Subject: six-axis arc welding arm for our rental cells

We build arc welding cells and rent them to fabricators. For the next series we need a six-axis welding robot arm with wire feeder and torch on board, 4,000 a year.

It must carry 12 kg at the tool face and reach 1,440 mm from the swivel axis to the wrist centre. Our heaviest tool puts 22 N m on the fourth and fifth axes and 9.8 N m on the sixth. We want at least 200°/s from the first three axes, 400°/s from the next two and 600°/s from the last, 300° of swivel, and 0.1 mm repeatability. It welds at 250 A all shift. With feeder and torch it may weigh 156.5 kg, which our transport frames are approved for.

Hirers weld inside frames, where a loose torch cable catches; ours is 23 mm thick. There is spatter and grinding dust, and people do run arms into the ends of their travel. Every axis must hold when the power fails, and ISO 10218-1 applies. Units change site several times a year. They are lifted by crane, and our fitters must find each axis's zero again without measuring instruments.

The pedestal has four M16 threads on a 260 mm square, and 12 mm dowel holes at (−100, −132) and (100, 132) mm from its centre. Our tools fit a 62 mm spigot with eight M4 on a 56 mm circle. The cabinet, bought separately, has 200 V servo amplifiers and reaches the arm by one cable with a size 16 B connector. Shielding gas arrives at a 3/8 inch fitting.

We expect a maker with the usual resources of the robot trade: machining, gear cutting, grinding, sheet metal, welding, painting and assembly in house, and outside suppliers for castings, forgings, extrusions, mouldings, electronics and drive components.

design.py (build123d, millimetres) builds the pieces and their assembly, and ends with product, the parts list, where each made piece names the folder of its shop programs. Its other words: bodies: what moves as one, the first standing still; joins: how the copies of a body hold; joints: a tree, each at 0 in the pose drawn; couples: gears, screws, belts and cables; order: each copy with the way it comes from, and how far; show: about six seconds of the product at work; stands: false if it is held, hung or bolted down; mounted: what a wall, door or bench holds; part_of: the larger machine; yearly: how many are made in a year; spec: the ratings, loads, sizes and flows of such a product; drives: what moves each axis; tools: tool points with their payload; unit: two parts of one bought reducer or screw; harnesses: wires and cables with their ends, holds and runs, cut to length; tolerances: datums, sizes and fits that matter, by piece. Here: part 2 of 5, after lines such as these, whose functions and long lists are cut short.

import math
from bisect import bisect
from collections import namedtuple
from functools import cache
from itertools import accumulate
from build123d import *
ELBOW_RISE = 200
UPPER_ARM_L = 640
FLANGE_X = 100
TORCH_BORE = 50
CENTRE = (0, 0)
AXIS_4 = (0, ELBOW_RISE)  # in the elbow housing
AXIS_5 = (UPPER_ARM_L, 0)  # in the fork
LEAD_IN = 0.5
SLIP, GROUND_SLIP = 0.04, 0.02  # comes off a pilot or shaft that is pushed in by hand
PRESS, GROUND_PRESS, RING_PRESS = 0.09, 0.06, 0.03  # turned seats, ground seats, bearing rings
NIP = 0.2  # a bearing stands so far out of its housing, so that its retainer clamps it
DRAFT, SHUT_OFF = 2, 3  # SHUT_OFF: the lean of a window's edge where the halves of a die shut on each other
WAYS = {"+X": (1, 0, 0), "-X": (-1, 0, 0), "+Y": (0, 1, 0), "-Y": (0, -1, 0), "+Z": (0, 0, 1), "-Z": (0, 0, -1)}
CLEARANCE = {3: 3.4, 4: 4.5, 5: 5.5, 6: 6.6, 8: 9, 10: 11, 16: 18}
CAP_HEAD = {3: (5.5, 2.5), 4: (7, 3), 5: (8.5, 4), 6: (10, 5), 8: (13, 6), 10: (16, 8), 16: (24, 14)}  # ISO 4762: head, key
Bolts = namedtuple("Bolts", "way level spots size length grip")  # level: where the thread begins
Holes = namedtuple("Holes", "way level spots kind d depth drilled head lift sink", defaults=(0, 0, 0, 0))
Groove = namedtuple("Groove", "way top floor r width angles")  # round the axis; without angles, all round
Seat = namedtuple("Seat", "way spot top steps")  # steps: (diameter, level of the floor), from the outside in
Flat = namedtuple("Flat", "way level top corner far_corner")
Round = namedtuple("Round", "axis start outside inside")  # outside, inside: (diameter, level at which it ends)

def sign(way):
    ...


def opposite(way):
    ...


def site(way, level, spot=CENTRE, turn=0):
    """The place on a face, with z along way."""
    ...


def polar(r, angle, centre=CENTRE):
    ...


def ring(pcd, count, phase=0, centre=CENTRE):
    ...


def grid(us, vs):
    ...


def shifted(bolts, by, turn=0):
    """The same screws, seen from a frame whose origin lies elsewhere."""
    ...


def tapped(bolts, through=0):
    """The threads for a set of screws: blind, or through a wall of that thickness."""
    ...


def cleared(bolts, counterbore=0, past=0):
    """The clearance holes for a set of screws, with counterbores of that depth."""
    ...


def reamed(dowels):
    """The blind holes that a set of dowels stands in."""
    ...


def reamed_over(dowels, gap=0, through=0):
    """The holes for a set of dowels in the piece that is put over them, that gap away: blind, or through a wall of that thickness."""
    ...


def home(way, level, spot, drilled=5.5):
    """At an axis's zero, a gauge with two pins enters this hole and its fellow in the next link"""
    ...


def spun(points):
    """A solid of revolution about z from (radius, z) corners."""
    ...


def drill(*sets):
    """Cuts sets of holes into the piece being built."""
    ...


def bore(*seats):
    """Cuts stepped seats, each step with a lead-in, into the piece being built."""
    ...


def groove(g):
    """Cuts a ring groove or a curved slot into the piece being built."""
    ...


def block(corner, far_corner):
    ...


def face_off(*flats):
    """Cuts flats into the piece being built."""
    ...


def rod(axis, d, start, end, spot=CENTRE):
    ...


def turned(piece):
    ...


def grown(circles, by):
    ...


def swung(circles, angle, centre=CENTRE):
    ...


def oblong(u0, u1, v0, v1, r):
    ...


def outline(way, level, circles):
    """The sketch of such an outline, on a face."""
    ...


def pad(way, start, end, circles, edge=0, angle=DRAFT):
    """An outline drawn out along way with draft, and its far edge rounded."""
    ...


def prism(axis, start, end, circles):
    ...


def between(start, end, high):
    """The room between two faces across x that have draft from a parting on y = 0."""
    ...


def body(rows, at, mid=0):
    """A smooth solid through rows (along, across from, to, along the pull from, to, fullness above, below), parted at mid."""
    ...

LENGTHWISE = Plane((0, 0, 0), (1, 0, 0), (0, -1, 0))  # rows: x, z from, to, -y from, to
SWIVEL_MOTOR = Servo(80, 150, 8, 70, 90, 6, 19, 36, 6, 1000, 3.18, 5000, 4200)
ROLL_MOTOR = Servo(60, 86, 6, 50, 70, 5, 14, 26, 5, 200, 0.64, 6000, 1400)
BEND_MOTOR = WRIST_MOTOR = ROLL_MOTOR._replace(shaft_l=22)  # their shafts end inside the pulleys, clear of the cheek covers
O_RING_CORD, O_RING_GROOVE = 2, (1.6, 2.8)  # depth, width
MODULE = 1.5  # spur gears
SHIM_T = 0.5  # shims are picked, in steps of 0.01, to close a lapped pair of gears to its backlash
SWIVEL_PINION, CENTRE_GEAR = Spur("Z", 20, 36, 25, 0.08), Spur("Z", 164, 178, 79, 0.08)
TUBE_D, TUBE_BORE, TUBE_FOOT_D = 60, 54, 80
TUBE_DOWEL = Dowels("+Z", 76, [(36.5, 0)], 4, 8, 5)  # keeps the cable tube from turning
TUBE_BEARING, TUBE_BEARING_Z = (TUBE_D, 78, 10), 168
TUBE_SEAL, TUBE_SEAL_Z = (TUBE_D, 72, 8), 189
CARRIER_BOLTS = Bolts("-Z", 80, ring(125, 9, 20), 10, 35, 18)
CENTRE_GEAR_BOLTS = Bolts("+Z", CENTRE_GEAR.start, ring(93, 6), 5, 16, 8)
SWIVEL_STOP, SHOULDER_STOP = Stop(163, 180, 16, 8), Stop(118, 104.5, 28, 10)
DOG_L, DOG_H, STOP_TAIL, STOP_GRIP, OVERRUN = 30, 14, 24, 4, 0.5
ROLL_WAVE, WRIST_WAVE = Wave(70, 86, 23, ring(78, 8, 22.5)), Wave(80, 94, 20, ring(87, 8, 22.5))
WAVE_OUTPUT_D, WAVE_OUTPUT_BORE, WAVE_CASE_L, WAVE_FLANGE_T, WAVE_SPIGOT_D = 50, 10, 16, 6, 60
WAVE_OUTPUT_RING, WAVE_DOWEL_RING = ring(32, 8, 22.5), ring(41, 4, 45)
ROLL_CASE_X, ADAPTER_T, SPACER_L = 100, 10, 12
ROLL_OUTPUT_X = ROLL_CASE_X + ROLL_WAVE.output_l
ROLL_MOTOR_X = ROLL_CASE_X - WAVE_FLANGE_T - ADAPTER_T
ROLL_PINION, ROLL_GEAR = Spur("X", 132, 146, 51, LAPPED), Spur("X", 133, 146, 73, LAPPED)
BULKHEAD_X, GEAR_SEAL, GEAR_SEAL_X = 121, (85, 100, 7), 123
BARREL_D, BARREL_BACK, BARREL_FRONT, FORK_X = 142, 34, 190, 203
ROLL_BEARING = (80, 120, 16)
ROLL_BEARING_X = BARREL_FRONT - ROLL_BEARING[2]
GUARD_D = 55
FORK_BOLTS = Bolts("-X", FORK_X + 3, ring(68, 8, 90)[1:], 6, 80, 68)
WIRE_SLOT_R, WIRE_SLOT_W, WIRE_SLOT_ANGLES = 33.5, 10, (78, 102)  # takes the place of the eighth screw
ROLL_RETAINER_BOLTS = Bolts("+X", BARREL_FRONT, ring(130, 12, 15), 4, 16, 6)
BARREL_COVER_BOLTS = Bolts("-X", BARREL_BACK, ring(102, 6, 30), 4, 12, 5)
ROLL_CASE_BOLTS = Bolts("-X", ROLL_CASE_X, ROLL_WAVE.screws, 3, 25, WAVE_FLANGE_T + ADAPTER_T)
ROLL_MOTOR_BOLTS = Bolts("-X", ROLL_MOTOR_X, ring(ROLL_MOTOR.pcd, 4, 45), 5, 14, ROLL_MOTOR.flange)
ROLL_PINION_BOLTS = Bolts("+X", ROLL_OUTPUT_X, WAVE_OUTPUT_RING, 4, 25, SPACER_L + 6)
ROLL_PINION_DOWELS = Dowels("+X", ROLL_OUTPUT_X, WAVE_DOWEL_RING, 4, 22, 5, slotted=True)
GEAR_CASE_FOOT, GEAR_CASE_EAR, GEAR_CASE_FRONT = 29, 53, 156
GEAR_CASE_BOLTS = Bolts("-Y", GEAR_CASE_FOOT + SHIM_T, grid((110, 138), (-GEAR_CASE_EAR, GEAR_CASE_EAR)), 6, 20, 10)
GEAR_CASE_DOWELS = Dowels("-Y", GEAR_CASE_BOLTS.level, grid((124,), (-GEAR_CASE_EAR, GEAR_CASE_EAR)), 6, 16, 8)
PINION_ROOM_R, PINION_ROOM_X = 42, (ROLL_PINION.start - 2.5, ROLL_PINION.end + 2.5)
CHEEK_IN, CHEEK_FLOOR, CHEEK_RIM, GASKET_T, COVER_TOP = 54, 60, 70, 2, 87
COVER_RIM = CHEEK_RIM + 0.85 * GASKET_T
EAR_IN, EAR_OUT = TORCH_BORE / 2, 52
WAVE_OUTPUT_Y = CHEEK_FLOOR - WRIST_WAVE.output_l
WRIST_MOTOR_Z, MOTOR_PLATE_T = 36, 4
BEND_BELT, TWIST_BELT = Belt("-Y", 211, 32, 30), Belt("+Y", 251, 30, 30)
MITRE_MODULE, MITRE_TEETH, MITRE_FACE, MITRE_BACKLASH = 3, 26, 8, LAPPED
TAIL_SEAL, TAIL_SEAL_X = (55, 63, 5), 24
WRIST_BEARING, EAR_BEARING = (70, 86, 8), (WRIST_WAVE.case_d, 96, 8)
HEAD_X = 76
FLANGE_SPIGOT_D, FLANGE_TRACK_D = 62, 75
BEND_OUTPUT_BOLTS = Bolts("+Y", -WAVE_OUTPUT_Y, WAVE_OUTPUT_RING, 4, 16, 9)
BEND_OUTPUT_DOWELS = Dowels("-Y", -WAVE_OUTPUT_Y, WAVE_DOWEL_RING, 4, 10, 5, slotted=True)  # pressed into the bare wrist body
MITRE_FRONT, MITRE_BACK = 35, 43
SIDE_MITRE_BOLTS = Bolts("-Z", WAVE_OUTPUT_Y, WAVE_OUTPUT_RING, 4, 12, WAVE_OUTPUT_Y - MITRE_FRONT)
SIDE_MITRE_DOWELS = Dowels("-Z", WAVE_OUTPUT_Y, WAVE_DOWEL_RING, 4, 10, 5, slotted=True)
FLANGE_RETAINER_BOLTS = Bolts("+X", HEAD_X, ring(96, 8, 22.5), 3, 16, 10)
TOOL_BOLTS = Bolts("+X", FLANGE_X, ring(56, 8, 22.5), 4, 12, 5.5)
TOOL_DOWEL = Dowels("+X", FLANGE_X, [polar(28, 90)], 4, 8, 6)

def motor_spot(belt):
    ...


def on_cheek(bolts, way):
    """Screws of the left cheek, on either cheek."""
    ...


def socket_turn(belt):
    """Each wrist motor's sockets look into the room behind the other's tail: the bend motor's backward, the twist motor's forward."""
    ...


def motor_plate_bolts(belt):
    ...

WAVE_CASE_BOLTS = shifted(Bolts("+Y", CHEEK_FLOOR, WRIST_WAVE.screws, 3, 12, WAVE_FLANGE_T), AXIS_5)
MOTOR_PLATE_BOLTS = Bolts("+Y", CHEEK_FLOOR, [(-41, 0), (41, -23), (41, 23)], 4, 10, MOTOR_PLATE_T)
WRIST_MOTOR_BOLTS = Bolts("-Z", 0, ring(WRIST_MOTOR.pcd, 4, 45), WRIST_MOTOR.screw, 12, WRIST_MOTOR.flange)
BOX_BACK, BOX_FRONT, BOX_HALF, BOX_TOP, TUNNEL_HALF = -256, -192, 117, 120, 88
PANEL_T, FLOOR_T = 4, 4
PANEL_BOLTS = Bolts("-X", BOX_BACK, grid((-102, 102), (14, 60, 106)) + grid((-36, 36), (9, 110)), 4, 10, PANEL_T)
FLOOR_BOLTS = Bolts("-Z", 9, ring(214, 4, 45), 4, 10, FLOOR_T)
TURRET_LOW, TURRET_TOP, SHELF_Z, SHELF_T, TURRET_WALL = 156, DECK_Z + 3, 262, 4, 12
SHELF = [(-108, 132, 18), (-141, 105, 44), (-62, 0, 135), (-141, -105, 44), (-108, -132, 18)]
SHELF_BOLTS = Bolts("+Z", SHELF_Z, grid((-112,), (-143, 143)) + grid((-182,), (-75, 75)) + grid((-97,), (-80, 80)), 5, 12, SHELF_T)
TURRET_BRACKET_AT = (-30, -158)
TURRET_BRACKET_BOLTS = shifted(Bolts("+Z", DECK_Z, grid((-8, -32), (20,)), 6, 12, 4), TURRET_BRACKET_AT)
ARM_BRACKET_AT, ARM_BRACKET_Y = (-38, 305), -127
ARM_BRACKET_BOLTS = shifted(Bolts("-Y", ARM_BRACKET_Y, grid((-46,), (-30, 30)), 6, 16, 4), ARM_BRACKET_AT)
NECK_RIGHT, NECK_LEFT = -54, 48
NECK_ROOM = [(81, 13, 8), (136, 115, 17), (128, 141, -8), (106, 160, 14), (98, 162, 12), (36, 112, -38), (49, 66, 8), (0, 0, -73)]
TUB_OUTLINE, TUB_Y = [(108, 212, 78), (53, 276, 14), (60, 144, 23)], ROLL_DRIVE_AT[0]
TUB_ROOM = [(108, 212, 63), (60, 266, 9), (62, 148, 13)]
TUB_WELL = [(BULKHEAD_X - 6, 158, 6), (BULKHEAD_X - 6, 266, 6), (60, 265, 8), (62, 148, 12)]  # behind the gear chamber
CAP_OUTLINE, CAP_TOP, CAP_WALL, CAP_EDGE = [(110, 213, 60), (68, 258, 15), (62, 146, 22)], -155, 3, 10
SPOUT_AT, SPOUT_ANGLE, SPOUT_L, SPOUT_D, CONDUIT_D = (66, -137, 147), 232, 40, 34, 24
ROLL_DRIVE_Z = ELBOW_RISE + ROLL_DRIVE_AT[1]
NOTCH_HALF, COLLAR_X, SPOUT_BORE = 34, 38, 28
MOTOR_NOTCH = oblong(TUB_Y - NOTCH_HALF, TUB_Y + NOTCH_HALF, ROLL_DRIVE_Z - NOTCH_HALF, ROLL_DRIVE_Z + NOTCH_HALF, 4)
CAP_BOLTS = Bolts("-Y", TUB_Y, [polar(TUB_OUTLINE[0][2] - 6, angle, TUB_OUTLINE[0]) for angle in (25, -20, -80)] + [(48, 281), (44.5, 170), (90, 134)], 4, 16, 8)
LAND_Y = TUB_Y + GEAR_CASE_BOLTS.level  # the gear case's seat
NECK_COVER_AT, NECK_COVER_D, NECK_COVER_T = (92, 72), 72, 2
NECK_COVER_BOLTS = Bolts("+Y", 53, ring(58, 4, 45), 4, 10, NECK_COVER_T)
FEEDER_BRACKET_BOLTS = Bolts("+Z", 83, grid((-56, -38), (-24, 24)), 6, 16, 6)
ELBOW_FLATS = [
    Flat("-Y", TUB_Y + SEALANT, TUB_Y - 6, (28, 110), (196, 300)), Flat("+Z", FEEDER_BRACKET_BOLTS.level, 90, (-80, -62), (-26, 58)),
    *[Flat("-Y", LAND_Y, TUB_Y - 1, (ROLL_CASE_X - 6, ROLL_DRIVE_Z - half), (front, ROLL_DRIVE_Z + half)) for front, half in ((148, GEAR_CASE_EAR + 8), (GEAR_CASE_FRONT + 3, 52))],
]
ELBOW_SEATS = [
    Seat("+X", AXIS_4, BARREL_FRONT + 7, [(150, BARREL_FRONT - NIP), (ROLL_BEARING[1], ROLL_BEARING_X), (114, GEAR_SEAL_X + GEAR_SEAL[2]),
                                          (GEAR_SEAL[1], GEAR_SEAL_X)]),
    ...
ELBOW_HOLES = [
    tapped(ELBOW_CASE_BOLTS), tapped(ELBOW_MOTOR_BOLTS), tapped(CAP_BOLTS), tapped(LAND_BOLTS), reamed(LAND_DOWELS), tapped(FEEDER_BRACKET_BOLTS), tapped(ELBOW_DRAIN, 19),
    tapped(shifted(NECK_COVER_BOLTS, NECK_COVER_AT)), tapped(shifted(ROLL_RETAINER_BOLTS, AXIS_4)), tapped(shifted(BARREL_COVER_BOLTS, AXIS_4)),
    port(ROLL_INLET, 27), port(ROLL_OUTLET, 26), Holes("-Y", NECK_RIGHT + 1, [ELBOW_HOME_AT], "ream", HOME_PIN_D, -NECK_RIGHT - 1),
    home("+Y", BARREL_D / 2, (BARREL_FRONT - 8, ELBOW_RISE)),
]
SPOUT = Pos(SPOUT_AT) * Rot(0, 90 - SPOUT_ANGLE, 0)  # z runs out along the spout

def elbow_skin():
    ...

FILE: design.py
@cache
def elbow_room():
    """The tub of the roll drive, the barrel with the bulkhead that parts wires from gears, and the cable way down the neck"""
    chamber = GEAR_SEAL_X + GEAR_SEAL[2]
    with BuildPart() as room:
        add(pad("+Y", LAND_Y - 8, -38, TUB_WELL, 5, 0))
        for out in (-1, 1):
            span = sorted(ROLL_DRIVE_Z + out * (GEAR_CASE_EAR + by) for by in (-8, 30))
            add(prism("Y", LAND_Y - 10, -30, oblong(ROLL_CASE_X + 2, GEAR_CASE_FRONT, *span, 6)), mode=Mode.SUBTRACT)
        add(pad("+Y", TUB_Y - 4, LAND_Y - 3, TUB_ROOM, 3, 0))
        add(site("+X", 0, AXIS_4) * spun([(0, 28), (41, 28), (41, 46), (50, 46), (54, 50), (54, BULKHEAD_X), (46, BULKHEAD_X), (46, chamber + 2), (54, chamber + 2),
                                          (56, chamber - 0.5), (58.5, chamber - 0.5), (58.5, 163), (54, 169), (54, 196), (0, 196)]))
        add(rod("X", 2 * PINION_ROOM_R, *PINION_ROOM_X, (TUB_Y, ROLL_DRIVE_Z)) & block((0, TUB_Y, 0), (FORK_X, 0, 2 * ELBOW_RISE)))
        add(pad("-Y", 0, NECK_RIGHT + 11, NECK_ROOM, 5))
        add(pad("+Y", 0, NECK_LEFT - 11, NECK_ROOM, 5))
        add([prism("X", 76, 101, oblong(-58, -28, 134, 172, 8)), prism("X", 51, 74, oblong(-48, -12, 225, 257, 8))])
        add(prism("X", 24, 60, MOTOR_NOTCH))
        add(rod("Y", 36, 20, 60, NECK_COVER_AT))
    return room.part


def elbow_hub_room():
    return site("+Y", 0) * spun([(0, -60), (64, -60), (64, -33), (53, -33), (53, -4), (58, 2), (58, 22), (54, 26), (32, 26), (32, 52), (0, 52)])


def make_elbow_housing():
    with BuildPart() as housing:
        add(elbow_skin())
        add([elbow_room(), elbow_hub_room()], mode=Mode.SUBTRACT)
        face_off(*ELBOW_FLATS)
        bore(*ELBOW_SEATS)
        drill(*ELBOW_HOLES)
    return housing.part


def cap_body(wall=0):
    with BuildPart() as cap:
        loft([outline("-Y", TUB_Y, grown(TUB_OUTLINE, -wall)), outline("-Y", CAP_TOP + wall, grown(CAP_OUTLINE, -wall))], ruled=True)
        fillet(cap.faces().sort_by(Axis.Y)[0].edges(), CAP_EDGE - wall)
    return cap.part


@cache
def cap_skin():
    return cap_body().cut(*recesses(CAP_BOLTS, TUB_OUTLINE, CAP_TOP, 6.6)) + SPOUT * pad("+Z", 0, SPOUT_L, [(0, 0, SPOUT_D / 2)], 1, 1)


@cache
def cap_room():
    with BuildPart() as room:
        add(cap_body(CAP_WALL))
        add([pad("+Y", CAP_TOP, TUB_Y + 1, [(*spot, 10)]) for spot in CAP_BOLTS.spots], mode=Mode.SUBTRACT)
        add(pad("-Y", TUB_Y, TUB_Y - NOTCH_HALF, oblong(30, 62, ROLL_DRIVE_Z - NOTCH_HALF, ROLL_DRIVE_Z + NOTCH_HALF, 3), angle=SHUT_OFF))
    return room.part


def spout_bore():
    return SPOUT * pad("-Z", SPOUT_L + 1, 0, [(0, 0, SPOUT_BORE / 2)], angle=1)


def recesses(bolts, rim, top, r):
    """The cast recesses for the heads of a cover's screws, down from the level top and open toward the rim."""
    edge = outline("+Z", 0, rim).outer_wire()
    nearest = [edge.closest_points(Vertex(*spot, 0))[0] for spot in bolts.spots]
    return [pad(opposite(bolts.way), top + sign(bolts.way), cleared(bolts).level, [(*spot, r), (p.X, p.Y, r + 1)], 0.8) for spot, p in zip(bolts.spots, nearest)]


def make_elbow_cover():
    with BuildPart() as cover:
        add(cap_skin())
        add(cap_room(), mode=Mode.SUBTRACT)
        add(spout_bore(), mode=Mode.SUBTRACT)
        drill(cleared(CAP_BOLTS))
    return cover.part


# ---------------------------------------------------------------- Fork and cheek covers

CHEEK_OUTLINE = [(*AXIS_5, 57), (420, -120, 200), (276, 52, 26), (280, 10, 30), (400, -418, -400)]
RIM_W, COVER_WALL, COVER_EDGE, COVER_SCREWS = 10, 2.5, 9, 12
COVER_CROWN, COVER_BEVEL = [(350, 34, 50), (*AXIS_5, 90)], 85  # the cover falls away toward the back from its flat crown
FORK_NECK_ROWS = [(FORK_X - 4, -70, 70, -70, 70, 2, 2), (222, -66, 69, -68, 68, 2.1, 2.1), (250, -46, 70, -64, 64, 2.6, 2.6),
                  (280, -26, 72, -60, 60, 3.4, 3.4), (320, -12, 72, -56, 56, 4, 4)]
FORK_GAP = [(454, 0, 42), (490, -142, -100), (564, 30 - CHEEK_IN, 30), (720, 10 - CHEEK_IN, 10),
            (720, CHEEK_IN - 10, 10), (564, CHEEK_IN - 30, 30), (490, 142, -100)]
# The wrist motors' bay hangs into the arch with a ramp behind and a round nose ahead, which lead the torch cable under it
BAY_BACK, BAY_FRONT, BAY_HALF, BAY_WALL, BAY_NOSE_R = 260, 407, 50, 5, 22
BAY_FLOOR, BAY_ROOF = WRIST_MOTOR_Z - 33, WRIST_MOTOR_Z + 33
MOTOR_BAY = [*[(x, BAY_FLOOR + BAY_NOSE_R, BAY_NOSE_R) for x in (304, BAY_FRONT - BAY_NOSE_R)], *oblong(BAY_BACK, BAY_FRONT, 24, BAY_ROOF, 5)[1:]]
WIRE_TROUGH, WIRE_TROUGH_W = oblong(BAY_BACK + 1, BAY_FRONT - 1, -12, BAY_ROOF - 5, 18), 15  # takes the twist motor's leads forward under it
# Round a wrist motor's axis, with its sockets toward +x: the window, with a tongue through which a hand reaches the plugs, and the plate's seat
WINDOW_SIDE = [(62, 8, 8), (37, 19, -3), (30, 28, 4), (-30, 28, 4)]
MOTOR_WINDOW = WINDOW_SIDE + [(u, -v, r) for u, v, r in WINDOW_SIDE[::-1]]
PLATE_SEATS = [((-41, -32), (53, 32)), ((-51, -22), (-21, 22))]
# The torch cable's bore runs out into the arch at the foot of the ramp, so that the way keeps its full width
CABLE_ARCH, ARCH_BACK, FORK_BORE_END = [(0, -4, 27), (-34, -70, 14), (34, -70, 14)], 236, 252
COVER_LINE = outline("+Y", 0, grown(CHEEK_OUTLINE, -RIM_W / 2)).outer_wire()
COVER_BOLTS = Bolts("+Y", CHEEK_RIM, [(round(p.X, 1), round(p.Z, 1)) for p in (COVER_LINE @ ((k + 0.4) / COVER_SCREWS) for k in range(COVER_SCREWS))], 4, 12, 5)
BELTS = (BEND_BELT, TWIST_BELT)
FORK_FLATS = [flat for b in BELTS for flat in (
    Flat(b.way, sign(b.way) * CHEEK_RIM, sign(b.way) * (CHEEK_RIM + 5), (240, -66), (706, 90)),
    *[Flat(b.way, sign(b.way) * CHEEK_FLOOR, sign(b.way) * CHEEK_RIM, *[(motor_spot(b)[0] + sign(b.way) * u, WRIST_MOTOR_Z + v) for u, v in seat]) for seat in PLATE_SEATS])]
FORK_SEATS = [
    Seat("-X", CENTRE, FORK_X - 7, [(150, FORK_X), (90, FORK_BOLTS.level), (TORCH_BORE, FORK_BORE_END)]),
    *[Seat(b.way, AXIS_5, sign(b.way) * CHEEK_RIM, [(WRIST_WAVE.flange_d + 1, sign(b.way) * CHEEK_FLOOR), (WRIST_WAVE.case_d, sign(b.way) * (CHEEK_IN - 1))])
      for b in BELTS],
]
FORK_SLOT = Groove("-X", FORK_BOLTS.level, 242, WIRE_SLOT_R, WIRE_SLOT_W, WIRE_SLOT_ANGLES)
FORK_HOME = home("+Z", CHEEK_OUTLINE[0][2], (UPPER_ARM_L, CHEEK_FLOOR), 4.5)
FORK_HOLES = [
    tapped(FORK_BOLTS), home("+Y", 69, (FORK_X + 9, 0)),
    *[holes for b in BELTS for holes in (
        tapped(on_cheek(COVER_BOLTS, b.way)), tapped(on_cheek(WAVE_CASE_BOLTS, b.way), CHEEK_FLOOR - CHEEK_IN),
        tapped(on_cheek(motor_plate_bolts(b), b.way))._replace(drilled=CHEEK_FLOOR - BAY_HALF + 1))],
]


@cache
def fork_skin():
    with BuildPart() as skin:
        add([pad(b.way, 0, CHEEK_RIM + 2.5, grown(CHEEK_OUTLINE, 2), angle=1.5) for b in BELTS])
        add(body(FORK_NECK_ROWS, LENGTHWISE) & between(FORK_X - 3.5, UPPER_ARM_L, 100))
        for b in BELTS:  # the belts' channels
            add(pad(opposite(b.way), sign(b.way) * (CHEEK_RIM + 3), sign(b.way) * (CHEEK_FLOOR + 2), grown(CHEEK_OUTLINE, -RIM_W), 2, 3), mode=Mode.SUBTRACT)
    return skin.part


@cache
def fork_gap():
    """The gap between the cheeks, and the arch under the motors that the torch cable runs in."""
    cable_way = pad("-X", 460, ARCH_BACK, CABLE_ARCH, 10, 0) - prism("Y", -BAY_HALF, BAY_HALF, grown(MOTOR_BAY, BAY_WALL))
    return prism("Z", -90, 110, FORK_GAP) + cable_way + rod("X", TORCH_BORE - 8, FORK_X - 40, FORK_BORE_END)


@cache
def fork_room():
    """The wrist motors' bay, with a window in each cheek"""
    with BuildPart() as room:
        add(prism("Y", -BAY_HALF, BAY_HALF, MOTOR_BAY))
        middle = BAY_HALF - WIRE_TROUGH_W / 2
        add([pad(way, middle, middle + sign(way) * WIRE_TROUGH_W / 2, WIRE_TROUGH, 3) for way in ("+Y", "-Y")])
        add(prism("X", FORK_SLOT.floor - 2, 266, oblong(-16, 16, 28, 48, 5)))
        for b in BELTS:
            add(pad(b.way, sign(b.way) * 45, sign(b.way) * 90, swung(MOTOR_WINDOW, socket_turn(b), motor_spot(b)), angle=1))
    return room.part


def make_fork():
    with BuildPart() as fork:
        add(fork_skin())
        add([fork_gap(), fork_room()], mode=Mode.SUBTRACT)
        face_off(*FORK_FLATS)
        bore(*FORK_SEATS)
        groove(FORK_SLOT)
        drill(*FORK_HOLES, FORK_HOME)
    return fork.part


def cheek_cover_body(way, wall=0):
    with BuildPart() as cover:
        add(pad(way, sign(way) * COVER_RIM, sign(way) * (COVER_TOP - wall), grown(CHEEK_OUTLINE, -wall), COVER_EDGE - wall, 4))
        loft([outline(way, sign(way) * (CHEEK_RIM - wall), grown(COVER_CROWN, COVER_BEVEL)), outline(way, sign(way) * (COVER_TOP + 0.5 - wall), COVER_CROWN)],
             ruled=True, mode=Mode.INTERSECT)
    return cover.part


def cheek_cover_recesses(way):
    return recesses(on_cheek(COVER_BOLTS, way), CHEEK_OUTLINE, sign(way) * COVER_TOP, 4.8)


def cheek_cover_room(way):
    bosses = [pad(opposite(way), sign(way) * COVER_TOP, sign(way) * CHEEK_RIM, [(*spot, 8.3)], angle=3) for spot in COVER_BOLTS.spots]
    return cheek_cover_body(way, COVER_WALL).cut(*bosses)


def cheek_cover(way):
    with BuildPart() as cover:
        add(cheek_cover_body(way))
        add(cheek_cover_room(way), mode=Mode.SUBTRACT)
        add(cheek_cover_recesses(way), mode=Mode.SUBTRACT)
        drill(cleared(on_cheek(COVER_BOLTS, way)))
    return cover.part


def make_left_cheek_cover():
    return cheek_cover("+Y")


def make_right_cheek_cover():
    return cheek_cover("-Y")


# ---------------------------------------------------------------- Wrist body

EAR_OUTLINE = [(0, 0, 55), (52, -38, 12), (52, 38, 12)]
HEAD_OUTLINE, HEAD_BACK = [(30, -33, 24), (30, 30, 24), (0, 31, 24), (-30, 30, 24), (-30, -33, 24), (0, -34, 24)], 44
HEAD_POCKETS = [oblong(48, 68, 26, 38, 3), *[[(58, z, 2.5), (68, z, 2.5)] for z in (-28, -38)]]
MITRE_ROOM_D, CAP_SEAT_D, CAP_LIP_Y, EAR_SEAT_D = 81, 40, EAR_IN + 4, EAR_BEARING[1] - RING_PRESS
# The side gear's teeth run in a groove; the land inside it walls the tail seal's seat
MITRE_GROOVE = Groove("+Y", MITRE_FRONT - 1, 30.8, 36, 10, ())
WRIST_PORTS = [Bolts(way, level, [(56, 0)], 8, 8, 0) for way, level in (("+Z", 54), ("-Z", -57))]  # grease in and out
WRIST_FLATS = [Flat(way, sign(way) * EAR_OUT, sign(way) * (EAR_OUT + 5), (-60, -68), (92, 66)) for way in ("+Y", "-Y")]
WRIST_SEATS = [
    Seat("+X", CENTRE, HEAD_X + 5, [(150, HEAD_X - NIP), (WRIST_BEARING[1], HEAD_X - WRIST_BEARING[2]), (MITRE_ROOM_D, TAIL_SEAL_X + TAIL_SEAL[2] + LEAD_IN),
                                    (TAIL_SEAL[1], TAIL_SEAL_X), (TORCH_BORE, TAIL_SEAL_X - 3)]),
    Seat("+Y", CENTRE, EAR_OUT + 5, [(116, EAR_OUT), (EAR_SEAT_D, EAR_OUT - EAR_BEARING[2]), (EAR_BEARING[1] - 5, MITRE_BACK - 1.5),
                                     (2 * MITRE_GROOVE.r + MITRE_GROOVE.width, MITRE_GROOVE.top), (CAP_SEAT_D + 3.5, CAP_LIP_Y), (CAP_SEAT_D, EAR_IN - 1)]),
    Seat("+Y", CENTRE, -EAR_IN + 2, [(CAP_SEAT_D - 0.2, BEND_OUTPUT_BOLTS.level + BEND_OUTPUT_BOLTS.grip)]),
    Seat("-Y", CENTRE, -EAR_OUT - 5, [(116, -EAR_OUT), (WRIST_WAVE.case_d + 2, -MITRE_BACK), (WAVE_OUTPUT_D, -WAVE_OUTPUT_Y)]),
]
WRIST_HOLES = [tapped(FLANGE_RETAINER_BOLTS), Holes("-Y", -WAVE_OUTPUT_Y, BEND_OUTPUT_BOLTS.spots, "drill", CLEARANCE[BEND_OUTPUT_BOLTS.size], BEND_OUTPUT_BOLTS.grip),
               reamed(BEND_OUTPUT_DOWELS), home("+X", HEAD_X - NIP, (40, 40))]  # the flange's pin hole is this home hole's fellow
WRIST_JIG_HOLES = [*[tapped(plug)._replace(drilled=18, lift=2) for plug in WRIST_PORTS], home("+Z", EAR_OUTLINE[0][2], (0, 36), 4.5)]


@cache
def wrist_skin():
    with BuildPart() as skin:
        add([pad(way, 0, EAR_OUT + 2, grown(EAR_OUTLINE, 1), 4) for way in ("+Y", "-Y")])
        add(pad("-X", HEAD_X + 4, HEAD_BACK, HEAD_OUTLINE, 6, 0) & between(HEAD_BACK + 0.2, HEAD_X + 2.6, 100))
        add([pad(opposite(way), sign(way) * (EAR_OUT + 3), sign(way) * (EAR_OUT - 3), pocket, 1, 5) for way in ("+Y", "-Y") for pocket in HEAD_POCKETS], mode=Mode.SUBTRACT)
    return skin.part


@cache
def wrist_room():
    with BuildPart() as room:
        add(prism("Z", -75, 75, oblong(-75, TAIL_SEAL_X + 0.5, -EAR_IN, EAR_IN, 3)))
        add(rod("X", MITRE_ROOM_D - 5, EAR_IN + 7, HEAD_X + 25))
        add(rod("Y", MITRE_ROOM_D - 4, MITRE_GROOVE.top + 2, EAR_OUT + 20))
        add([rod("Y", WRIST_WAVE.case_d - 3, -MITRE_BACK - 2, -EAR_OUT - 20), rod("Y", WAVE_OUTPUT_D - 4, -WAVE_OUTPUT_Y - 2, -EAR_OUT)])
        add(rod("X", 46, 0, HEAD_X))
    return room.part


def make_wrist_body():
    with BuildPart() as wrist:
        add(wrist_skin())
        add(wrist_room(), mode=Mode.SUBTRACT)
        face_off(*WRIST_FLATS)
        bore(*WRIST_SEATS)
        groove(MITRE_GROOVE)
        drill(*WRIST_HOLES, *WRIST_JIG_HOLES)
    return wrist.part


# ---------------------------------------------------------------- Turned pieces and gears

TUBE_FOOT_TOP = CARRIER_BOLTS.level - O_RING_GROOVE[0]  # an O-ring under the carrier seals the grease in and holds the tube down
TUBE_TOP = TUBE_SEAL_Z + 3
# The bearing's turning outer ring is pressed into the gear; its inner ring slides on the tube.
CABLE_TUBE = Round("Z", TUBE_DOWEL.level, [(TUBE_FOOT_D - 0.3, TUBE_FOOT_TOP), (TUBE_D + 2, TUBE_BEARING_Z), (TUBE_D - GROUND_SLIP, TUBE_TOP)], [(TUBE_BORE, TUBE_TOP)])
CABLE_TUBE_HOLES = [Holes("-Z", TUBE_DOWEL.level, TUBE_DOWEL.spots, "drill", TUBE_DOWEL.d + 0.2, TUBE_FOOT_TOP - TUBE_DOWEL.level)]
CENTRE_GEAR_BLANK = Round("Z", CENTRE_GEAR.start, [(MODULE * (CENTRE_GEAR.teeth + 2), CENTRE_GEAR.end)],
                          [(73, TUBE_BEARING_Z), (TUBE_BEARING[1] - RING_PRESS, CENTRE_GEAR.end)])
CENTRE_GEAR_HOLES = [cleared(CENTRE_GEAR_BOLTS, 6)]
SWIVEL_PINION_BLANK = Round("Z", 8, [(32, SWIVEL_PINION.start), (MODULE * (SWIVEL_PINION.teeth + 2), SWIVEL_PINION.end)], [(SWIVEL_MOTOR.shaft, SWIVEL_PINION.end)])
SET_SCREW_Z = 14  # from a large motor's flange
SWIVEL_PINION_HOLES = [Holes("+Y", 16, [(0, SET_SCREW_Z)], "tap", 5, 8)]
PINION_SEAT_X, PINION_WEB = ROLL_OUTPUT_X + SPACER_L, ROLL_PINION_BOLTS.grip - SPACER_L
ROLL_PINION_BLANK = Round("X", ROLL_PINION.start, [(MODULE * (ROLL_PINION.teeth + 2), ROLL_PINION.end)],
                          [(WAVE_OUTPUT_D, PINION_SEAT_X), (20, PINION_SEAT_X + PINION_WEB), (56, ROLL_PINION.end)])
ROLL_PINION_HOLES = [cleared(ROLL_PINION_BOLTS)._replace(way="-X", level=PINION_SEAT_X, depth=PINION_WEB), reamed_over(ROLL_PINION_DOWELS, SPACER_L, PINION_WEB)]
PINION_SPACER = Round("X", ROLL_OUTPUT_X - 4, [(WAVE_OUTPUT_BORE - GROUND_SLIP, ROLL_OUTPUT_X), (WAVE_OUTPUT_D - GROUND_SLIP, PINION_SEAT_X)], [])
PINION_SPACER_HOLES = [ROLL_PINION_HOLES[0]._replace(level=ROLL_OUTPUT_X, depth=SPACER_L), reamed_over(ROLL_PINION_DOWELS, 0, SPACER_L)]
HUB_X = ROLL_BEARING_X - 6
ROLL_GEAR_BLANK = Round("X", BULKHEAD_X + 1, [(GEAR_SEAL[0], ROLL_GEAR.start), (MODULE * (ROLL_GEAR.teeth + 2), ROLL_GEAR.end), (90, ROLL_BEARING_X)],
                        [(79, FORK_BOLTS.level - FORK_BOLTS.grip), (GUARD_D, HUB_X - 0.5), (ROLL_BEARING[0], ROLL_BEARING_X)])
ROLL_HUB = Round("X", HUB_X, [(ROLL_BEARING[0], BARREL_FRONT), (90 - SLIP, FORK_BOLTS.level)], [(TORCH_BORE, FORK_BOLTS.level)])
ROLL_RETAINER = Round("X", BARREL_FRONT, [(BARREL_D, FORK_X - 2)], [(106, FORK_X - 10), (110, FORK_X - 2)])

ROLL_RETAINER_HOLES = [cleared(ROLL_RETAINER_BOLTS, 5)]
GUARD_TUBE = Round("X", 20, [(GUARD_D, HUB_X - 22), (GUARD_D + GROUND_PRESS, HUB_X)], [(TORCH_BORE, HUB_X)])
BARREL_COVER = Round("X", 24, [(84, BARREL_BACK - BARREL_COVER_BOLTS.grip), (116, BARREL_BACK), (88 - SLIP, 46)], [(72, 32), (GUARD_D + 2, 46)])
BARREL_CLIP_BOLT = Bolts("+X", 46, [polar(36, 70)], 4, 8, 2)
BARREL_COVER_HOLES = [cleared(BARREL_COVER_BOLTS), tapped(BARREL_CLIP_BOLT)]
MOTOR_ADAPTER = Round("X", ROLL_MOTOR_X, [(ROLL_WAVE.flange_d, ROLL_MOTOR_X + ADAPTER_T)],
                      [(ROLL_MOTOR.pilot, ROLL_MOTOR_X + ADAPTER_T - 3), (WAVE_SPIGOT_D, ROLL_MOTOR_X + ADAPTER_T)])  # centres the motor on the reducer
MOTOR_ADAPTER_HOLES = [cleared(ROLL_CASE_BOLTS)._replace(depth=ADAPTER_T), tapped(ROLL_MOTOR_BOLTS, ADAPTER_T)]
FLANGE_BEARING_X, MITRE_SEAT_D = HEAD_X - WRIST_BEARING[2], 56
FLANGE = Round("X", TAIL_SEAL_X + 1, [(TAIL_SEAL[0], 46), (MITRE_SEAT_D + GROUND_PRESS, FLANGE_BEARING_X + 0.2), (WRIST_BEARING[0], HEAD_X), (FLANGE_TRACK_D, FLANGE_X - 5),
                             (FLANGE_SPIGOT_D - SLIP, FLANGE_X)], [(TORCH_BORE, FLANGE_X)])
FLANGE_HOLES = [tapped(TOOL_BOLTS), Holes("+X", FLANGE_X, TOOL_DOWEL.spots, "ream", TOOL_DOWEL.d, TOOL_DOWEL.sunk, 8)]
FLANGE_RETAINER = Round("X", HEAD_X, [(103, HEAD_X + FLANGE_RETAINER_BOLTS.grip)], [(81, HEAD_X + 2), (90, HEAD_X + FLANGE_RETAINER_BOLTS.grip)])
FLANGE_RETAINER_HOLES = [cleared(FLANGE_RETAINER_BOLTS)]
WRIST_CAP = Round("Y", EAR_IN, [(CAP_SEAT_D + PRESS, CAP_LIP_Y), (CAP_SEAT_D + 3, CAP_LIP_Y + 1.4)], [])  # pushed out from the slot, once reducer 6 is off
TORCH_X = 112
# The torch mount insulates: the flange's screws and dowel and the torch's screws each end in the laminate.
TORCH_MOUNT = Round("X", FLANGE_X - 4, [(94, TORCH_X)], [(FLANGE_SPIGOT_D, FLANGE_X), (44, TORCH_X)])
TORCH_BOLTS = Bolts("+X", TORCH_X, ring(76, 4, 45), 5, 20, 8)
TORCH_MOUNT_HOLES = [cleared(TOOL_BOLTS, 7), tapped(TORCH_BOLTS, 16), Holes("-X", FLANGE_X, TOOL_DOWEL.spots, "drill", TOOL_DOWEL.d + 0.1, 4, 4, sink=LEAD_IN)]


def fork_passages(start, end):
    """The holes for the fork's screws and the slot for the wrist's wires, through a piece between two levels."""
    return [Holes("-X", start, FORK_BOLTS.spots, "drill", CLEARANCE[FORK_BOLTS.size], end - start), FORK_SLOT._replace(top=start, floor=end + 0.3)]


ROLL_GEAR_HOLES = fork_passages(FORK_BOLTS.level - FORK_BOLTS.grip, HUB_X - 0.5)
ROLL_HUB_HOLES = fork_passages(HUB_X, FORK_BOLTS.level)


def pierce(features):
    """Cuts sets of holes and slots into the piece being built."""
    for feature in features:
        (groove if isinstance(feature, Groove) else drill)(feature)


def lathe_piece(profile, holes=()):
    with BuildPart() as piece:
        add(turned(profile))
        pierce(holes)
    return piece.part


def tooth_angle(module, teeth, backlash, r):
    """Half the angle that a 20 degree involute tooth takes up at radius r."""
    involute = lambda a: math.tan(a) - a
    base = module * teeth / 2 * math.cos(math.radians(20))
    return math.degrees((math.pi / 2 - backlash / module) / teeth + involute(math.radians(20)) - involute(math.acos(min(base / r, 1))))


def spur_gear(blank, gear, holes):
    pitch = MODULE * gear.teeth / 2
    root = pitch - 1.25 * MODULE
    radii = (max(root + 0.3, pitch * math.cos(math.radians(20))), pitch, pitch + MODULE + 0.1)
    flanks = [[[polar(r, 360 * k / gear.teeth + side * tooth_angle(MODULE, gear.teeth, gear.backlash, r)) for r in (root, *radii)] for side in (-1, 1)] for k in range(gear.teeth)]
    edges = [edge for (a, b), (c, _) in zip(flanks, flanks[1:] + flanks[:1]) for edge in (
        Edge.make_line(*a[:2]), Edge.make_three_point_arc(*a[1:]), Edge.make_line(a[3], b[3]),
        Edge.make_three_point_arc(*b[:0:-1]), Edge.make_line(b[1], b[0]), Edge.make_line(b[0], c[0]))]
    with BuildPart() as wheel:
        add(turned(blank))
        gaps = site("+" + gear.axis, gear.start) * Face(Wire.make_circle(pitch + 3 * MODULE), [Wire(edges)])
        extrude(gaps, gear.end - gear.start, WAYS["+" + gear.axis], mode=Mode.SUBTRACT)
        pierce(holes)
    return wheel.part


KEYWAY_DEPTH = {3: 1.4, 5: 2.3, 6: 2.8}


def keyway(motor, start, end):
    """The way for a motor's DIN 6885 key, on +x."""
    return block((0, -motor.key / 2, start), (motor.shaft / 2 + KEYWAY_DEPTH[motor.key], motor.key / 2, end))


def make_cable_tube():
    return lathe_piece(CABLE_TUBE, CABLE_TUBE_HOLES)


def make_centre_gear():
    return spur_gear(CENTRE_GEAR_BLANK, CENTRE_GEAR, CENTRE_GEAR_HOLES)


def make_swivel_pinion():
    with BuildPart() as pinion:
        add(spur_gear(SWIVEL_PINION_BLANK, SWIVEL_PINION, SWIVEL_PINION_HOLES))
        add(keyway(SWIVEL_MOTOR, 0, SWIVEL_PINION.end), mode=Mode.SUBTRACT)
    return pinion.part


def make_roll_pinion():
    return spur_gear(ROLL_PINION_BLANK, ROLL_PINION, ROLL_PINION_HOLES)


def make_pinion_spacer():
    return lathe_piece(PINION_SPACER, PINION_SPACER_HOLES)


def make_roll_gear():
    return spur_gear(ROLL_GEAR_BLANK, ROLL_GEAR, ROLL_GEAR_HOLES)


def make_roll_hub():
    return lathe_piece(ROLL_HUB, ROLL_HUB_HOLES)


def make_roll_retainer():
    return lathe_piece(ROLL_RETAINER, ROLL_RETAINER_HOLES)


def make_guard_tube():
    return lathe_piece(GUARD_TUBE)


def make_barrel_cover():
    return lathe_piece(BARREL_COVER, BARREL_COVER_HOLES)


def make_motor_adapter():
    return lathe_piece(MOTOR_ADAPTER, MOTOR_ADAPTER_HOLES)


def make_flange():
    return lathe_piece(FLANGE, FLANGE_HOLES)


def make_flange_retainer():
    return lathe_piece(FLANGE_RETAINER, FLANGE_RETAINER_HOLES)


def make_wrist_cap():
    return lathe_piece(WRIST_CAP)


def make_torch_mount():
    return lathe_piece(TORCH_MOUNT, TORCH_MOUNT_HOLES)


# The mitre gears stand along z with the tip of their pitch cone on the origin.
# They are case hardened and lapped as a pair; their flanks are ball milled and not generated
MITRE_CONE = MITRE_MODULE * MITRE_TEETH / math.sqrt(2)
MITRE_TOE = 1 - MITRE_FACE / MITRE_CONE
MITRE_CROWN_R = WRIST_WAVE.case_d / 2 - 0.3  # screwed to its reducer, the side gear passes through the fork and the ear bearing
SIDE_MITRE_HOLES = [cleared(SIDE_MITRE_BOLTS), Holes("-Z", MITRE_FRONT, WAVE_DOWEL_RING, "ream", SIDE_MITRE_DOWELS.d, SIDE_MITRE_BOLTS.grip, sink=LEAD_IN)]
MITRE_HUB_D, MITRE_SET_Z = 74, 57
RING_MITRE_HOLES = [Holes(way, MITRE_HUB_D / 2, [(0, MITRE_SET_Z)], "tap", 5, 10) for way in ("+X", "+Y")]


def on_cone(height, share=1):
    """(radius, z) of the point that stands so high above the pitch cone at the heel, drawn in toward the tip by share."""
    return share * (MITRE_CONE + height) / math.sqrt(2), share * (MITRE_CONE - height) / math.sqrt(2)


def mitre_flank(heights=(-0.85, -0.6, -0.3, 0.1, 0.55, 1.05)):
    """Points up one side of the tooth gap that lies on +x, at the heel; heights in modules."""
    teeth, points = MITRE_TEETH * math.sqrt(2), []
    for height in heights:
        r = MITRE_CONE + height * MITRE_MODULE
        up, aside = polar(r, 180 / teeth - tooth_angle(MITRE_MODULE, teeth, MITRE_BACKLASH, r))
        radius, z = on_cone(up - MITRE_CONE)
        points.append(Vector(radius, aside, z))
    return points


def mitre_root():
    """The bottom of that gap."""
    radius, z = on_cone(-1.25 * MITRE_MODULE)
    return Vector(radius, 0, z)


def mitre_rim():
    """The turned outline of the toothed rim, from the front face to the back."""
    r, z = on_cone(MITRE_MODULE, MITRE_TOE)
    return [(r + z - MITRE_FRONT - 0.6, MITRE_FRONT), (r - 0.6, z), (r, z), (MITRE_CROWN_R, MITRE_CROWN_R * z / r), (MITRE_CROWN_R, MITRE_BACK - 4), (MITRE_HUB_D / 2, MITRE_BACK)]


SIDE_MITRE = [(10, MITRE_FRONT), *mitre_rim(), (WAVE_OUTPUT_D / 2 + LEAD_IN, MITRE_BACK), (WAVE_OUTPUT_D / 2, MITRE_BACK - LEAD_IN),
              (WAVE_OUTPUT_D / 2, WAVE_OUTPUT_Y - SHIM_T), (10, WAVE_OUTPUT_Y - SHIM_T)]
RING_MITRE = [(MITRE_SEAT_D / 2, MITRE_FRONT), *mitre_rim(), (MITRE_HUB_D / 2, FLANGE_BEARING_X),
              (MITRE_SEAT_D / 2 + LEAD_IN, FLANGE_BEARING_X), (MITRE_SEAT_D / 2, FLANGE_BEARING_X - LEAD_IN)]


def mitre_gear(profile, holes):
    left = mitre_flank()
    right = [Vector(p.X, -p.Y, p.Z) for p in left]
    above = Vector(left[-1].X + 1, 0, left[-1].Z - 1)
    cutter = Solid.make_loft([Wire([
        Edge.make_spline([p * share for p in left]), Edge.make_line(left[-1] * share, above * share), Edge.make_line(above * share, right[-1] * share),
        Edge.make_spline([p * share for p in right[::-1]]), Edge.make_three_point_arc(right[0] * share, mitre_root() * share, left[0] * share)])
        for share in (0.7, 1.1)], ruled=True)
    with BuildPart() as gear:
        add(spun(profile))
        with PolarLocations(0, MITRE_TEETH):
            add(cutter, mode=Mode.SUBTRACT)
        drill(*holes)
    return gear.part


def make_side_mitre_gear():
    return mitre_gear(SIDE_MITRE, SIDE_MITRE_HOLES)


def make_ring_mitre_gear():
    return mitre_gear(RING_MITRE, RING_MITRE_HOLES)


# ---------------------------------------------------------------- Gear case of the roll drive

GEAR_CASE_R, GEAR_CASE_STOCK, COLLAR_FRONT, END_CAP = PINION_ROOM_R + 4.5, 2, BULKHEAD_X - 2, (47, 4)
GEAR_CASE_PARTING, GEAR_CASE_BACK = GEAR_CASE_FOOT + GEAR_CASE_STOCK, ROLL_CASE_X - 3.5
GEAR_CASE_EARS = oblong(103, 145, -GEAR_CASE_EAR - 6.5, GEAR_CASE_EAR + 6.5, 7)
END_CAP_X = GEAR_CASE_FRONT - 2.5
GEAR_CASE_FLATS = [Flat("+Y", GEAR_CASE_FOOT, 50, *corners) for corners in (((COLLAR_FRONT, -70), (170, 70)), ((85, 36), (140, 70)), ((85, -70), (140, -36)))]
GEAR_CASE_SEATS = [
    Seat("-X", CENTRE, GEAR_CASE_BACK - 1, [(140, ROLL_CASE_X), (ROLL_WAVE.case_d, ROLL_CASE_X + WAVE_CASE_L + 0.5), (WAVE_OUTPUT_D + 2, ROLL_PINION.start)]),
    Seat("+X", CENTRE, GEAR_CASE_FRONT + 1, [(END_CAP[0] + 4, END_CAP_X), (END_CAP[0], END_CAP_X - END_CAP[1]), (END_CAP[0] - 1.6, ROLL_PINION.end)]),
]
GEAR_CASE_HOLES = [tapped(ROLL_CASE_BOLTS), cleared(GEAR_CASE_BOLTS, 3), reamed_over(GEAR_CASE_DOWELS, SHIM_T, 11.5)]


def arch(r):
    """Round about the drive's axis, and widening toward the foot."""
    return prism("X", GEAR_CASE_BACK - 5, GEAR_CASE_FRONT + 5, [(0, 0, r), (50, -r, 1), (50, r, 1)])


@cache
def gear_case_skin():
    half = GEAR_CASE_R + 1.5
    with BuildPart() as skin:
        add(pad("-Y", GEAR_CASE_PARTING, -half, [*oblong(0, GEAR_CASE_FRONT, -half, half, 8)[:2], *oblong(GEAR_CASE_BACK, FORK_X, -half, half, 3)[2:]], angle=1.2))
        add(arch(GEAR_CASE_R), mode=Mode.INTERSECT)
        add(pad("-Y", GEAR_CASE_PARTING, cleared(GEAR_CASE_BOLTS).level - GEAR_CASE_STOCK, GEAR_CASE_EARS, 1))
        add(rod("X", ROLL_WAVE.flange_d + 1, 0, FORK_X) & pad("+Y", GEAR_CASE_PARTING, half, oblong(GEAR_CASE_BACK, COLLAR_FRONT + GEAR_CASE_STOCK, -half, half, 3)))
    return skin.part


def pinion_room():
    return pad("-Y", GEAR_CASE_PARTING, -GEAR_CASE_R, oblong(*PINION_ROOM_X, -60, 60, 3), angle=1.2) & arch(PINION_ROOM_R)


def make_gear_case():
    with BuildPart() as case:
        add(gear_case_skin())
        add(pinion_room(), mode=Mode.SUBTRACT)
        face_off(*GEAR_CASE_FLATS)
        bore(*GEAR_CASE_SEATS)
        drill(*GEAR_CASE_HOLES)
    return case.part


# ---------------------------------------------------------------- Rubber stops, with the dog on the origin and the tail toward +x


def saddle(stop):
    end, inner, outer = DOG_L / 2, stop.dog / 2, stop.dog / 2 + stop.wall
    side = [(end - 3, outer - 4, 4), (2 - end, outer - 2, 2), (2 - end, inner + 2, 2), (end - 3, inner - 3, -3)]
    with BuildPart() as piece:
        add(pad("+Z", 0, DOG_H, [(STOP_TAIL, 0, 10), *side, *[(x, -y, r) for x, y, r in side[::-1]]], 1, 1))
        add([pad("-Z", DOG_H, STOP_GRIP, [(STOP_TAIL, 0, 6)]), pad("-Z", STOP_GRIP, 0, [(STOP_TAIL, 0, 3.4)])], mode=Mode.SUBTRACT)
    return piece.part


def make_swivel_stop():
    return saddle(SWIVEL_STOP)


def make_arm_stop():
    return saddle(SHOULDER_STOP)


# ---------------------------------------------------------------- Sheet pieces, drawn flat on z = 0

Plate = namedtuple("Plate", "t outline cutouts threads", defaults=((),))
Angle = namedtuple("Angle", "t foot height root top holes threads")  # root, top: the leg's span along y; the bend's inner radius is t
CLIP_T, CLIP_W = 2, 14


def passes(bolts):
    return [[(*spot, CLEARANCE[bolts.size] / 2)] for spot in bolts.spots]


def sheet_threads(t, *sets):
    return [Holes("+Z", t, bolts.spots, "tap", bolts.size, t) for bolts in sets]


# What the connector plate carries, by (y, z)
PANEL_X = BOX_BACK - PANEL_T
ROBOT_SOCKET_AT, USER_SOCKET_AT, GAS_PORT_AT, WELD_SOCKET_AT, BOARD_AT = (40, 80), (-37, 82), (-74, 82), (-60, 44), (58, 38)
ROBOT_SOCKET_BOLTS = Bolts("-X", PANEL_X, grid((-51.5, 51.5), (-16, 16)), 4, 8, 4)  # a size 16 B bulkhead housing
ROUND_SOCKET_BOLTS = Bolts("-X", PANEL_X, grid((-14, 14), (-14, 14)), 3, 8, 4)
BOARD_SIZE, BOARD_T, STANDOFF_H = (66, 40), 1.6, 8
BOARD_BOLTS = Bolts("+X", BOX_BACK + STANDOFF_H, grid((-28, 28), (-13, 13)), 3, 6, BOARD_T)
BATTERY_CLIP_BOLT = Bolts("+X", BOX_BACK, [(4, 45)], 4, 6, CLIP_T)
EARTH_BOLT = Bolts("+X", BOX_BACK, [(-35, 56)], 4, 6, 2)  # on a toothed washer and the earth link's ring
FLOOR_CLIP_BOLTS = Bolts("+Z", FLOOR_BOLTS.level, [(-80, 32), (-82, -35)], 4, 6, CLIP_T)
SHELF_CLIP_BOLT = Bolts("+Z", SHELF_Z + SHELF_T, [(-114, 46)], 4, 6, CLIP_T)
SHELF_CAP_AT = (-168, -6)

CONNECTOR_PLATE = Plate(PANEL_T, oblong(-110, 110, 3, 116, 6), [
    *passes(PANEL_BOLTS), oblong(ROBOT_SOCKET_AT[0] - 43, ROBOT_SOCKET_AT[0] + 43, ROBOT_SOCKET_AT[1] - 17.5, ROBOT_SOCKET_AT[1] + 17.5, 2),
    [(*USER_SOCKET_AT, 12.5)], [(*WELD_SOCKET_AT, 12.5)], [(*GAS_PORT_AT, 8.25)]],
    sheet_threads(PANEL_T, shifted(ROBOT_SOCKET_BOLTS, ROBOT_SOCKET_AT), shifted(ROUND_SOCKET_BOLTS, USER_SOCKET_AT),
                  shifted(ROUND_SOCKET_BOLTS, WELD_SOCKET_AT), shifted(BOARD_BOLTS, BOARD_AT), BATTERY_CLIP_BOLT, EARTH_BOLT))
FLOOR_PLATE = Plate(FLOOR_T, [(0, 0, 115)], passes(FLOOR_BOLTS), sheet_threads(FLOOR_T, FLOOR_CLIP_BOLTS))
TURRET_COVER = Plate(SHELF_T, SHELF, [*passes(SHELF_BOLTS), [(*SHELF_CAP_AT, 12)]], sheet_threads(SHELF_T, SHELF_CLIP_BOLT))
NECK_COVER = Plate(NECK_COVER_T, [(0, 0, NECK_COVER_D / 2)], [*passes(NECK_COVER_BOLTS), [(0, 0, 8)]])
# The motor plate's slots tension the belt, and the notch between its ears leaves the plugs free
PLATE_TAIL, _, PLATE_EAR = [(*spot, 7.5) for spot in MOTOR_PLATE_BOLTS.spots]
MOTOR_PLATE_SIDE = [(37, 9, -6), PLATE_EAR, (-24, 24, 6.5)]
MOTOR_PLATE = Plate(MOTOR_PLATE_T, [*MOTOR_PLATE_SIDE, PLATE_TAIL, *[(u, -v, r) for u, v, r in MOTOR_PLATE_SIDE[::-1]]], [
    [(0, 0, WRIST_MOTOR.pilot / 2 + 0.15)], *[[(u - 1.5, v, 2.25), (u + 1.5, v, 2.25)] for u, v in MOTOR_PLATE_BOLTS.spots]],
    sheet_threads(MOTOR_PLATE_T, WRIST_MOTOR_BOLTS))
CHEEK_GASKET = Plate(GASKET_T, CHEEK_OUTLINE, [grown(CHEEK_OUTLINE, -RIM_W), *passes(COVER_BOLTS)])
EAR_SPACER = Plate(1.5, [(0, 0, EAR_BEARING[0] / 2 + 3.2)], [[(0, 0, EAR_BEARING[0] / 2 + 0.2)]])  # keeps the ear bearing from walking out
GEAR_SHIM = Plate(SHIM_T, [(0, 0, WAVE_OUTPUT_D / 2 - 0.3)], [*passes(SIDE_MITRE_BOLTS), *[[(*spot, SIDE_MITRE_DOWELS.d / 2 + 0.15)] for spot in WAVE_DOWEL_RING]])
CASE_SHIM_SIDE = [(GEAR_CASE_FRONT - 8, 39, 8), *GEAR_CASE_EARS[1:3], (106, 49, 3), (BULKHEAD_X - 3, 43, -3)]
CASE_SHIM = Plate(SHIM_T, CASE_SHIM_SIDE + [(x, -z, r) for x, z, r in CASE_SHIM_SIDE[::-1]], [
    oblong(*PINION_ROOM_X, -34, 34, 2), *passes(GEAR_CASE_BOLTS), *[[(*spot, GEAR_CASE_DOWELS.d / 2 + 0.15)] for spot in GEAR_CASE_DOWELS.spots]])
# The foam plug turns with the turret, and keeps spatter and dust out of the cable tube; the knife cuts from its holes to its rim aren't drawn
ARM_BUNDLE_D, ARM_BUNDLE_AT, WELD_BUNDLE_AT = 17, (0, 14), (0, -11)
CABLE_PLUG = Plate(12, [(0, 0, TUBE_D / 2 + 2.5)], [[(*ARM_BUNDLE_AT, ARM_BUNDLE_D / 2 + 0.5)], [(*WELD_BUNDLE_AT, CONDUIT_D / 2 + 0.5)]])
# The foam collar closes the gap round the roll motor: 6 wide, squeezed to 4.
MOTOR_COLLAR = Plate(12, grown(oblong(-NOTCH_HALF, NOTCH_HALF, -NOTCH_HALF, NOTCH_HALF, 3), 1), [[(*spot, 1) for spot in ring(ROLL_MOTOR.frame + 0.6, 8, 22.5)]])

ARM_BRACKET = Angle(4, 56, 76, (-50, 50), (-15, 50), [(ARM_BRACKET_AT[0] - x, z - ARM_BRACKET_AT[1]) for x, z in ARM_BRACKET_BOLTS.spots], [(-16, 48), (6, 42)])
TURRET_BRACKET = Angle(4, 28, 58, (-42, 42), (-34, 38), [(y - TURRET_BRACKET_AT[1], TURRET_BRACKET_AT[0] - x) for x, y in TURRET_BRACKET_BOLTS.spots], [(-25, 18), (28, 40)])
FEEDER_X, FEEDER_BRACKET_SPAN, FEEDER_BRACKET_W, FEEDER_BRACKET_H, FEEDER_BRACKET_T = -125, (-215, -28), 110, 28, 6
FEEDER_BOLTS = Bolts("+Z", FEEDER_BRACKET_T, grid((-74, 46), (-32, 32)), 6, 16, 10)


def plate(sheet):
    with BuildPart() as piece:
        extrude(outline("+Z", 0, sheet.outline), sheet.t)
        extrude([outline("+Z", 0, cutout) for cutout in sheet.cutouts], sheet.t, mode=Mode.SUBTRACT)
        if sheet.threads:
            drill(*sheet.threads)
    return piece.part


def angle_threads(a):
    return Holes("-X", 0, a.threads, "tap", 4, a.t)


def angle(a):
    with BuildPart() as bracket:
        with BuildSketch(Plane.XZ) as profile:
            Polygon((0, 0), (a.foot, 0), (a.foot, a.t), (a.t, a.t), (a.t, a.height), (0, a.height), align=None)
            fillet(profile.vertices().sort_by_distance((0, 0, 0))[0], 2 * a.t)
            fillet(profile.vertices().sort_by_distance((a.t, a.t, 0))[0], a.t)
        extrude(amount=a.root[1], both=True)
        with BuildSketch(Plane.YZ):
            Polygon((a.root[0], 0), (a.root[1], 0), (a.root[1], 5 * a.t), (a.top[1], a.height), (a.top[0], a.height), (a.root[0], 5 * a.t), align=None)
        extrude(amount=a.foot, mode=Mode.INTERSECT)
        drill(Holes("+Z", a.t, a.holes, "drill", CLEARANCE[6], a.t), angle_threads(a))
    return bracket.part


def make_connector_plate():
    return plate(CONNECTOR_PLATE)


def make_floor_plate():
    return plate(FLOOR_PLATE)


def make_turret_cover():
    return plate(TURRET_COVER)


def make_neck_cover():
    return plate(NECK_COVER)


def make_motor_plate():
    return plate(MOTOR_PLATE)


def make_cheek_gasket():
    return plate(CHEEK_GASKET)


def make_ear_spacer():
    return plate(EAR_SPACER)


def make_gear_shim():
    return plate(GEAR_SHIM)


def make_case_shim():
    return plate(CASE_SHIM)


def make_cable_plug():
    return plate(CABLE_PLUG)


def make_motor_collar():
    return plate(MOTOR_COLLAR)


def make_arm_bracket():
    return angle(ARM_BRACKET)


def make_turret_bracket():
    return angle(TURRET_BRACKET)


FEEDER_BRACKET_THREADS = sheet_threads(FEEDER_BRACKET_T, shifted(FEEDER_BOLTS, (FEEDER_X, 0)))


def make_feeder_bracket():
    t, (back, front) = FEEDER_BRACKET_T, FEEDER_BRACKET_SPAN
    with BuildPart() as bracket:
        with BuildSketch(Plane.YZ.offset(back)):
            RectangleRounded(FEEDER_BRACKET_W, 2 * FEEDER_BRACKET_H, 2 * t, align=(Align.CENTER, Align.MIN))
            with Locations((0, FEEDER_BRACKET_H)):
                RectangleRounded(FEEDER_BRACKET_W - 2 * t, 2 * (FEEDER_BRACKET_H - t), t, mode=Mode.SUBTRACT)
                Rectangle(FEEDER_BRACKET_W, FEEDER_BRACKET_H, align=(Align.CENTER, Align.MIN), mode=Mode.SUBTRACT)
        extrude(amount=front - back)
        drill(Holes("+Z", t, FEEDER_BRACKET_BOLTS.spots, "drill", CLEARANCE[6], t), *FEEDER_BRACKET_THREADS)
    return bracket.part


def make_battery_board():
    with BuildPart() as board:
        with BuildSketch():
            Rectangle(*BOARD_SIZE)
            with Locations(*BOARD_BOLTS.spots):
                Circle(1.6, mode=Mode.SUBTRACT)
        extrude(amount=BOARD_T)
    return board.part


# ---------------------------------------------------------------- Bought: servos, with the flange on z = 0, the shaft along +z and the sockets on +x

RUN = 0.06  # play between the parts of a unit that turn in each other


def servo_levels(m):
    """Where the stator and the brake end."""
    return -round(0.56 * m.length), -round(0.8 * m.length)


def servo_sockets(m):
    """The mouths of the power socket and the encoder socket."""
    if m.frame < 80:
        return (m.frame / 2 + 6, -7, -19), (m.frame / 2 + 6, 7, -19)
    stator, brake = servo_levels(m)
    return (m.frame / 2 + 10, 0, (stator + brake) / 2), (0.42 * m.frame + 10, 0, (brake - m.length) / 2)


def servo_housing(m):
    """The section of a servo's housing: square, its corners relieved for the screws."""
    with BuildSketch() as sketch:
        Rectangle(m.frame, m.frame)
        Rectangle(*[m.pcd - CAP_HEAD[m.screw][0] - 1.5] * 2, rotation=45, mode=Mode.INTERSECT)
    return sketch.sketch


def make_servo_stator(m):
    stator, _ = servo_levels(m)
    with BuildPart() as piece:
        with BuildSketch():
            Rectangle(m.frame, m.frame)
            Circle(m.pcd / 2 + 1.1 * m.screw, mode=Mode.INTERSECT)
            with Locations(*ring(m.pcd, 4, 45)):
                Circle(CLEARANCE[m.screw] / 2, mode=Mode.SUBTRACT)
        extrude(amount=-m.flange)
        extrude(servo_housing(m), stator)
        add(turned(Round("Z", -1, [(m.pilot - SLIP, 3)], [])))
        if m.frame < 80:
            add(block((m.frame / 2 - 8, -14, -25), (m.frame / 2 + 6, 14, -13)))
        else:
            with PolarLocations(m.frame / 2, 4):  # cooling grooves
                add([block((-2, y * m.frame - 1.5, stator + 6), (1, y * m.frame + 1.5, -m.flange - 8)) for y in (-0.14, -0.07, 0, 0.07, 0.14)], mode=Mode.SUBTRACT)
        add([rod("Z", m.frame / 2 + 1, stator, -m.flange), rod("Z", m.shaft + RUN, -m.flange, 3)], mode=Mode.SUBTRACT)
    return piece.part


def make_servo_brake(m):
    stator, brake = servo_levels(m)
    with BuildPart() as piece:
        extrude(Pos(0, 0, stator) * servo_housing(m), brake - stator)
        chamfer(piece.edges().filter_by(Plane.XY), 0.02 * m.frame)
        if m.frame >= 80:
            add(rod("X", 18, 0, servo_sockets(m)[0][0], servo_sockets(m)[0][1:]))
            with PolarLocations(m.frame / 2, 3, 90, 270):  # ribs
                add([block((-3, y * m.frame - 2, brake), (1, y * m.frame + 2, stator - 5)) for y in (-0.14, -0.07, 0, 0.07, 0.14)], mode=Mode.SUBTRACT)
        add([rod("Z", 0.6 * m.frame + 1, stator - 10.1, stator - 5.9), rod("Z", m.shaft + RUN, brake, stator)], mode=Mode.SUBTRACT)
    return piece.part
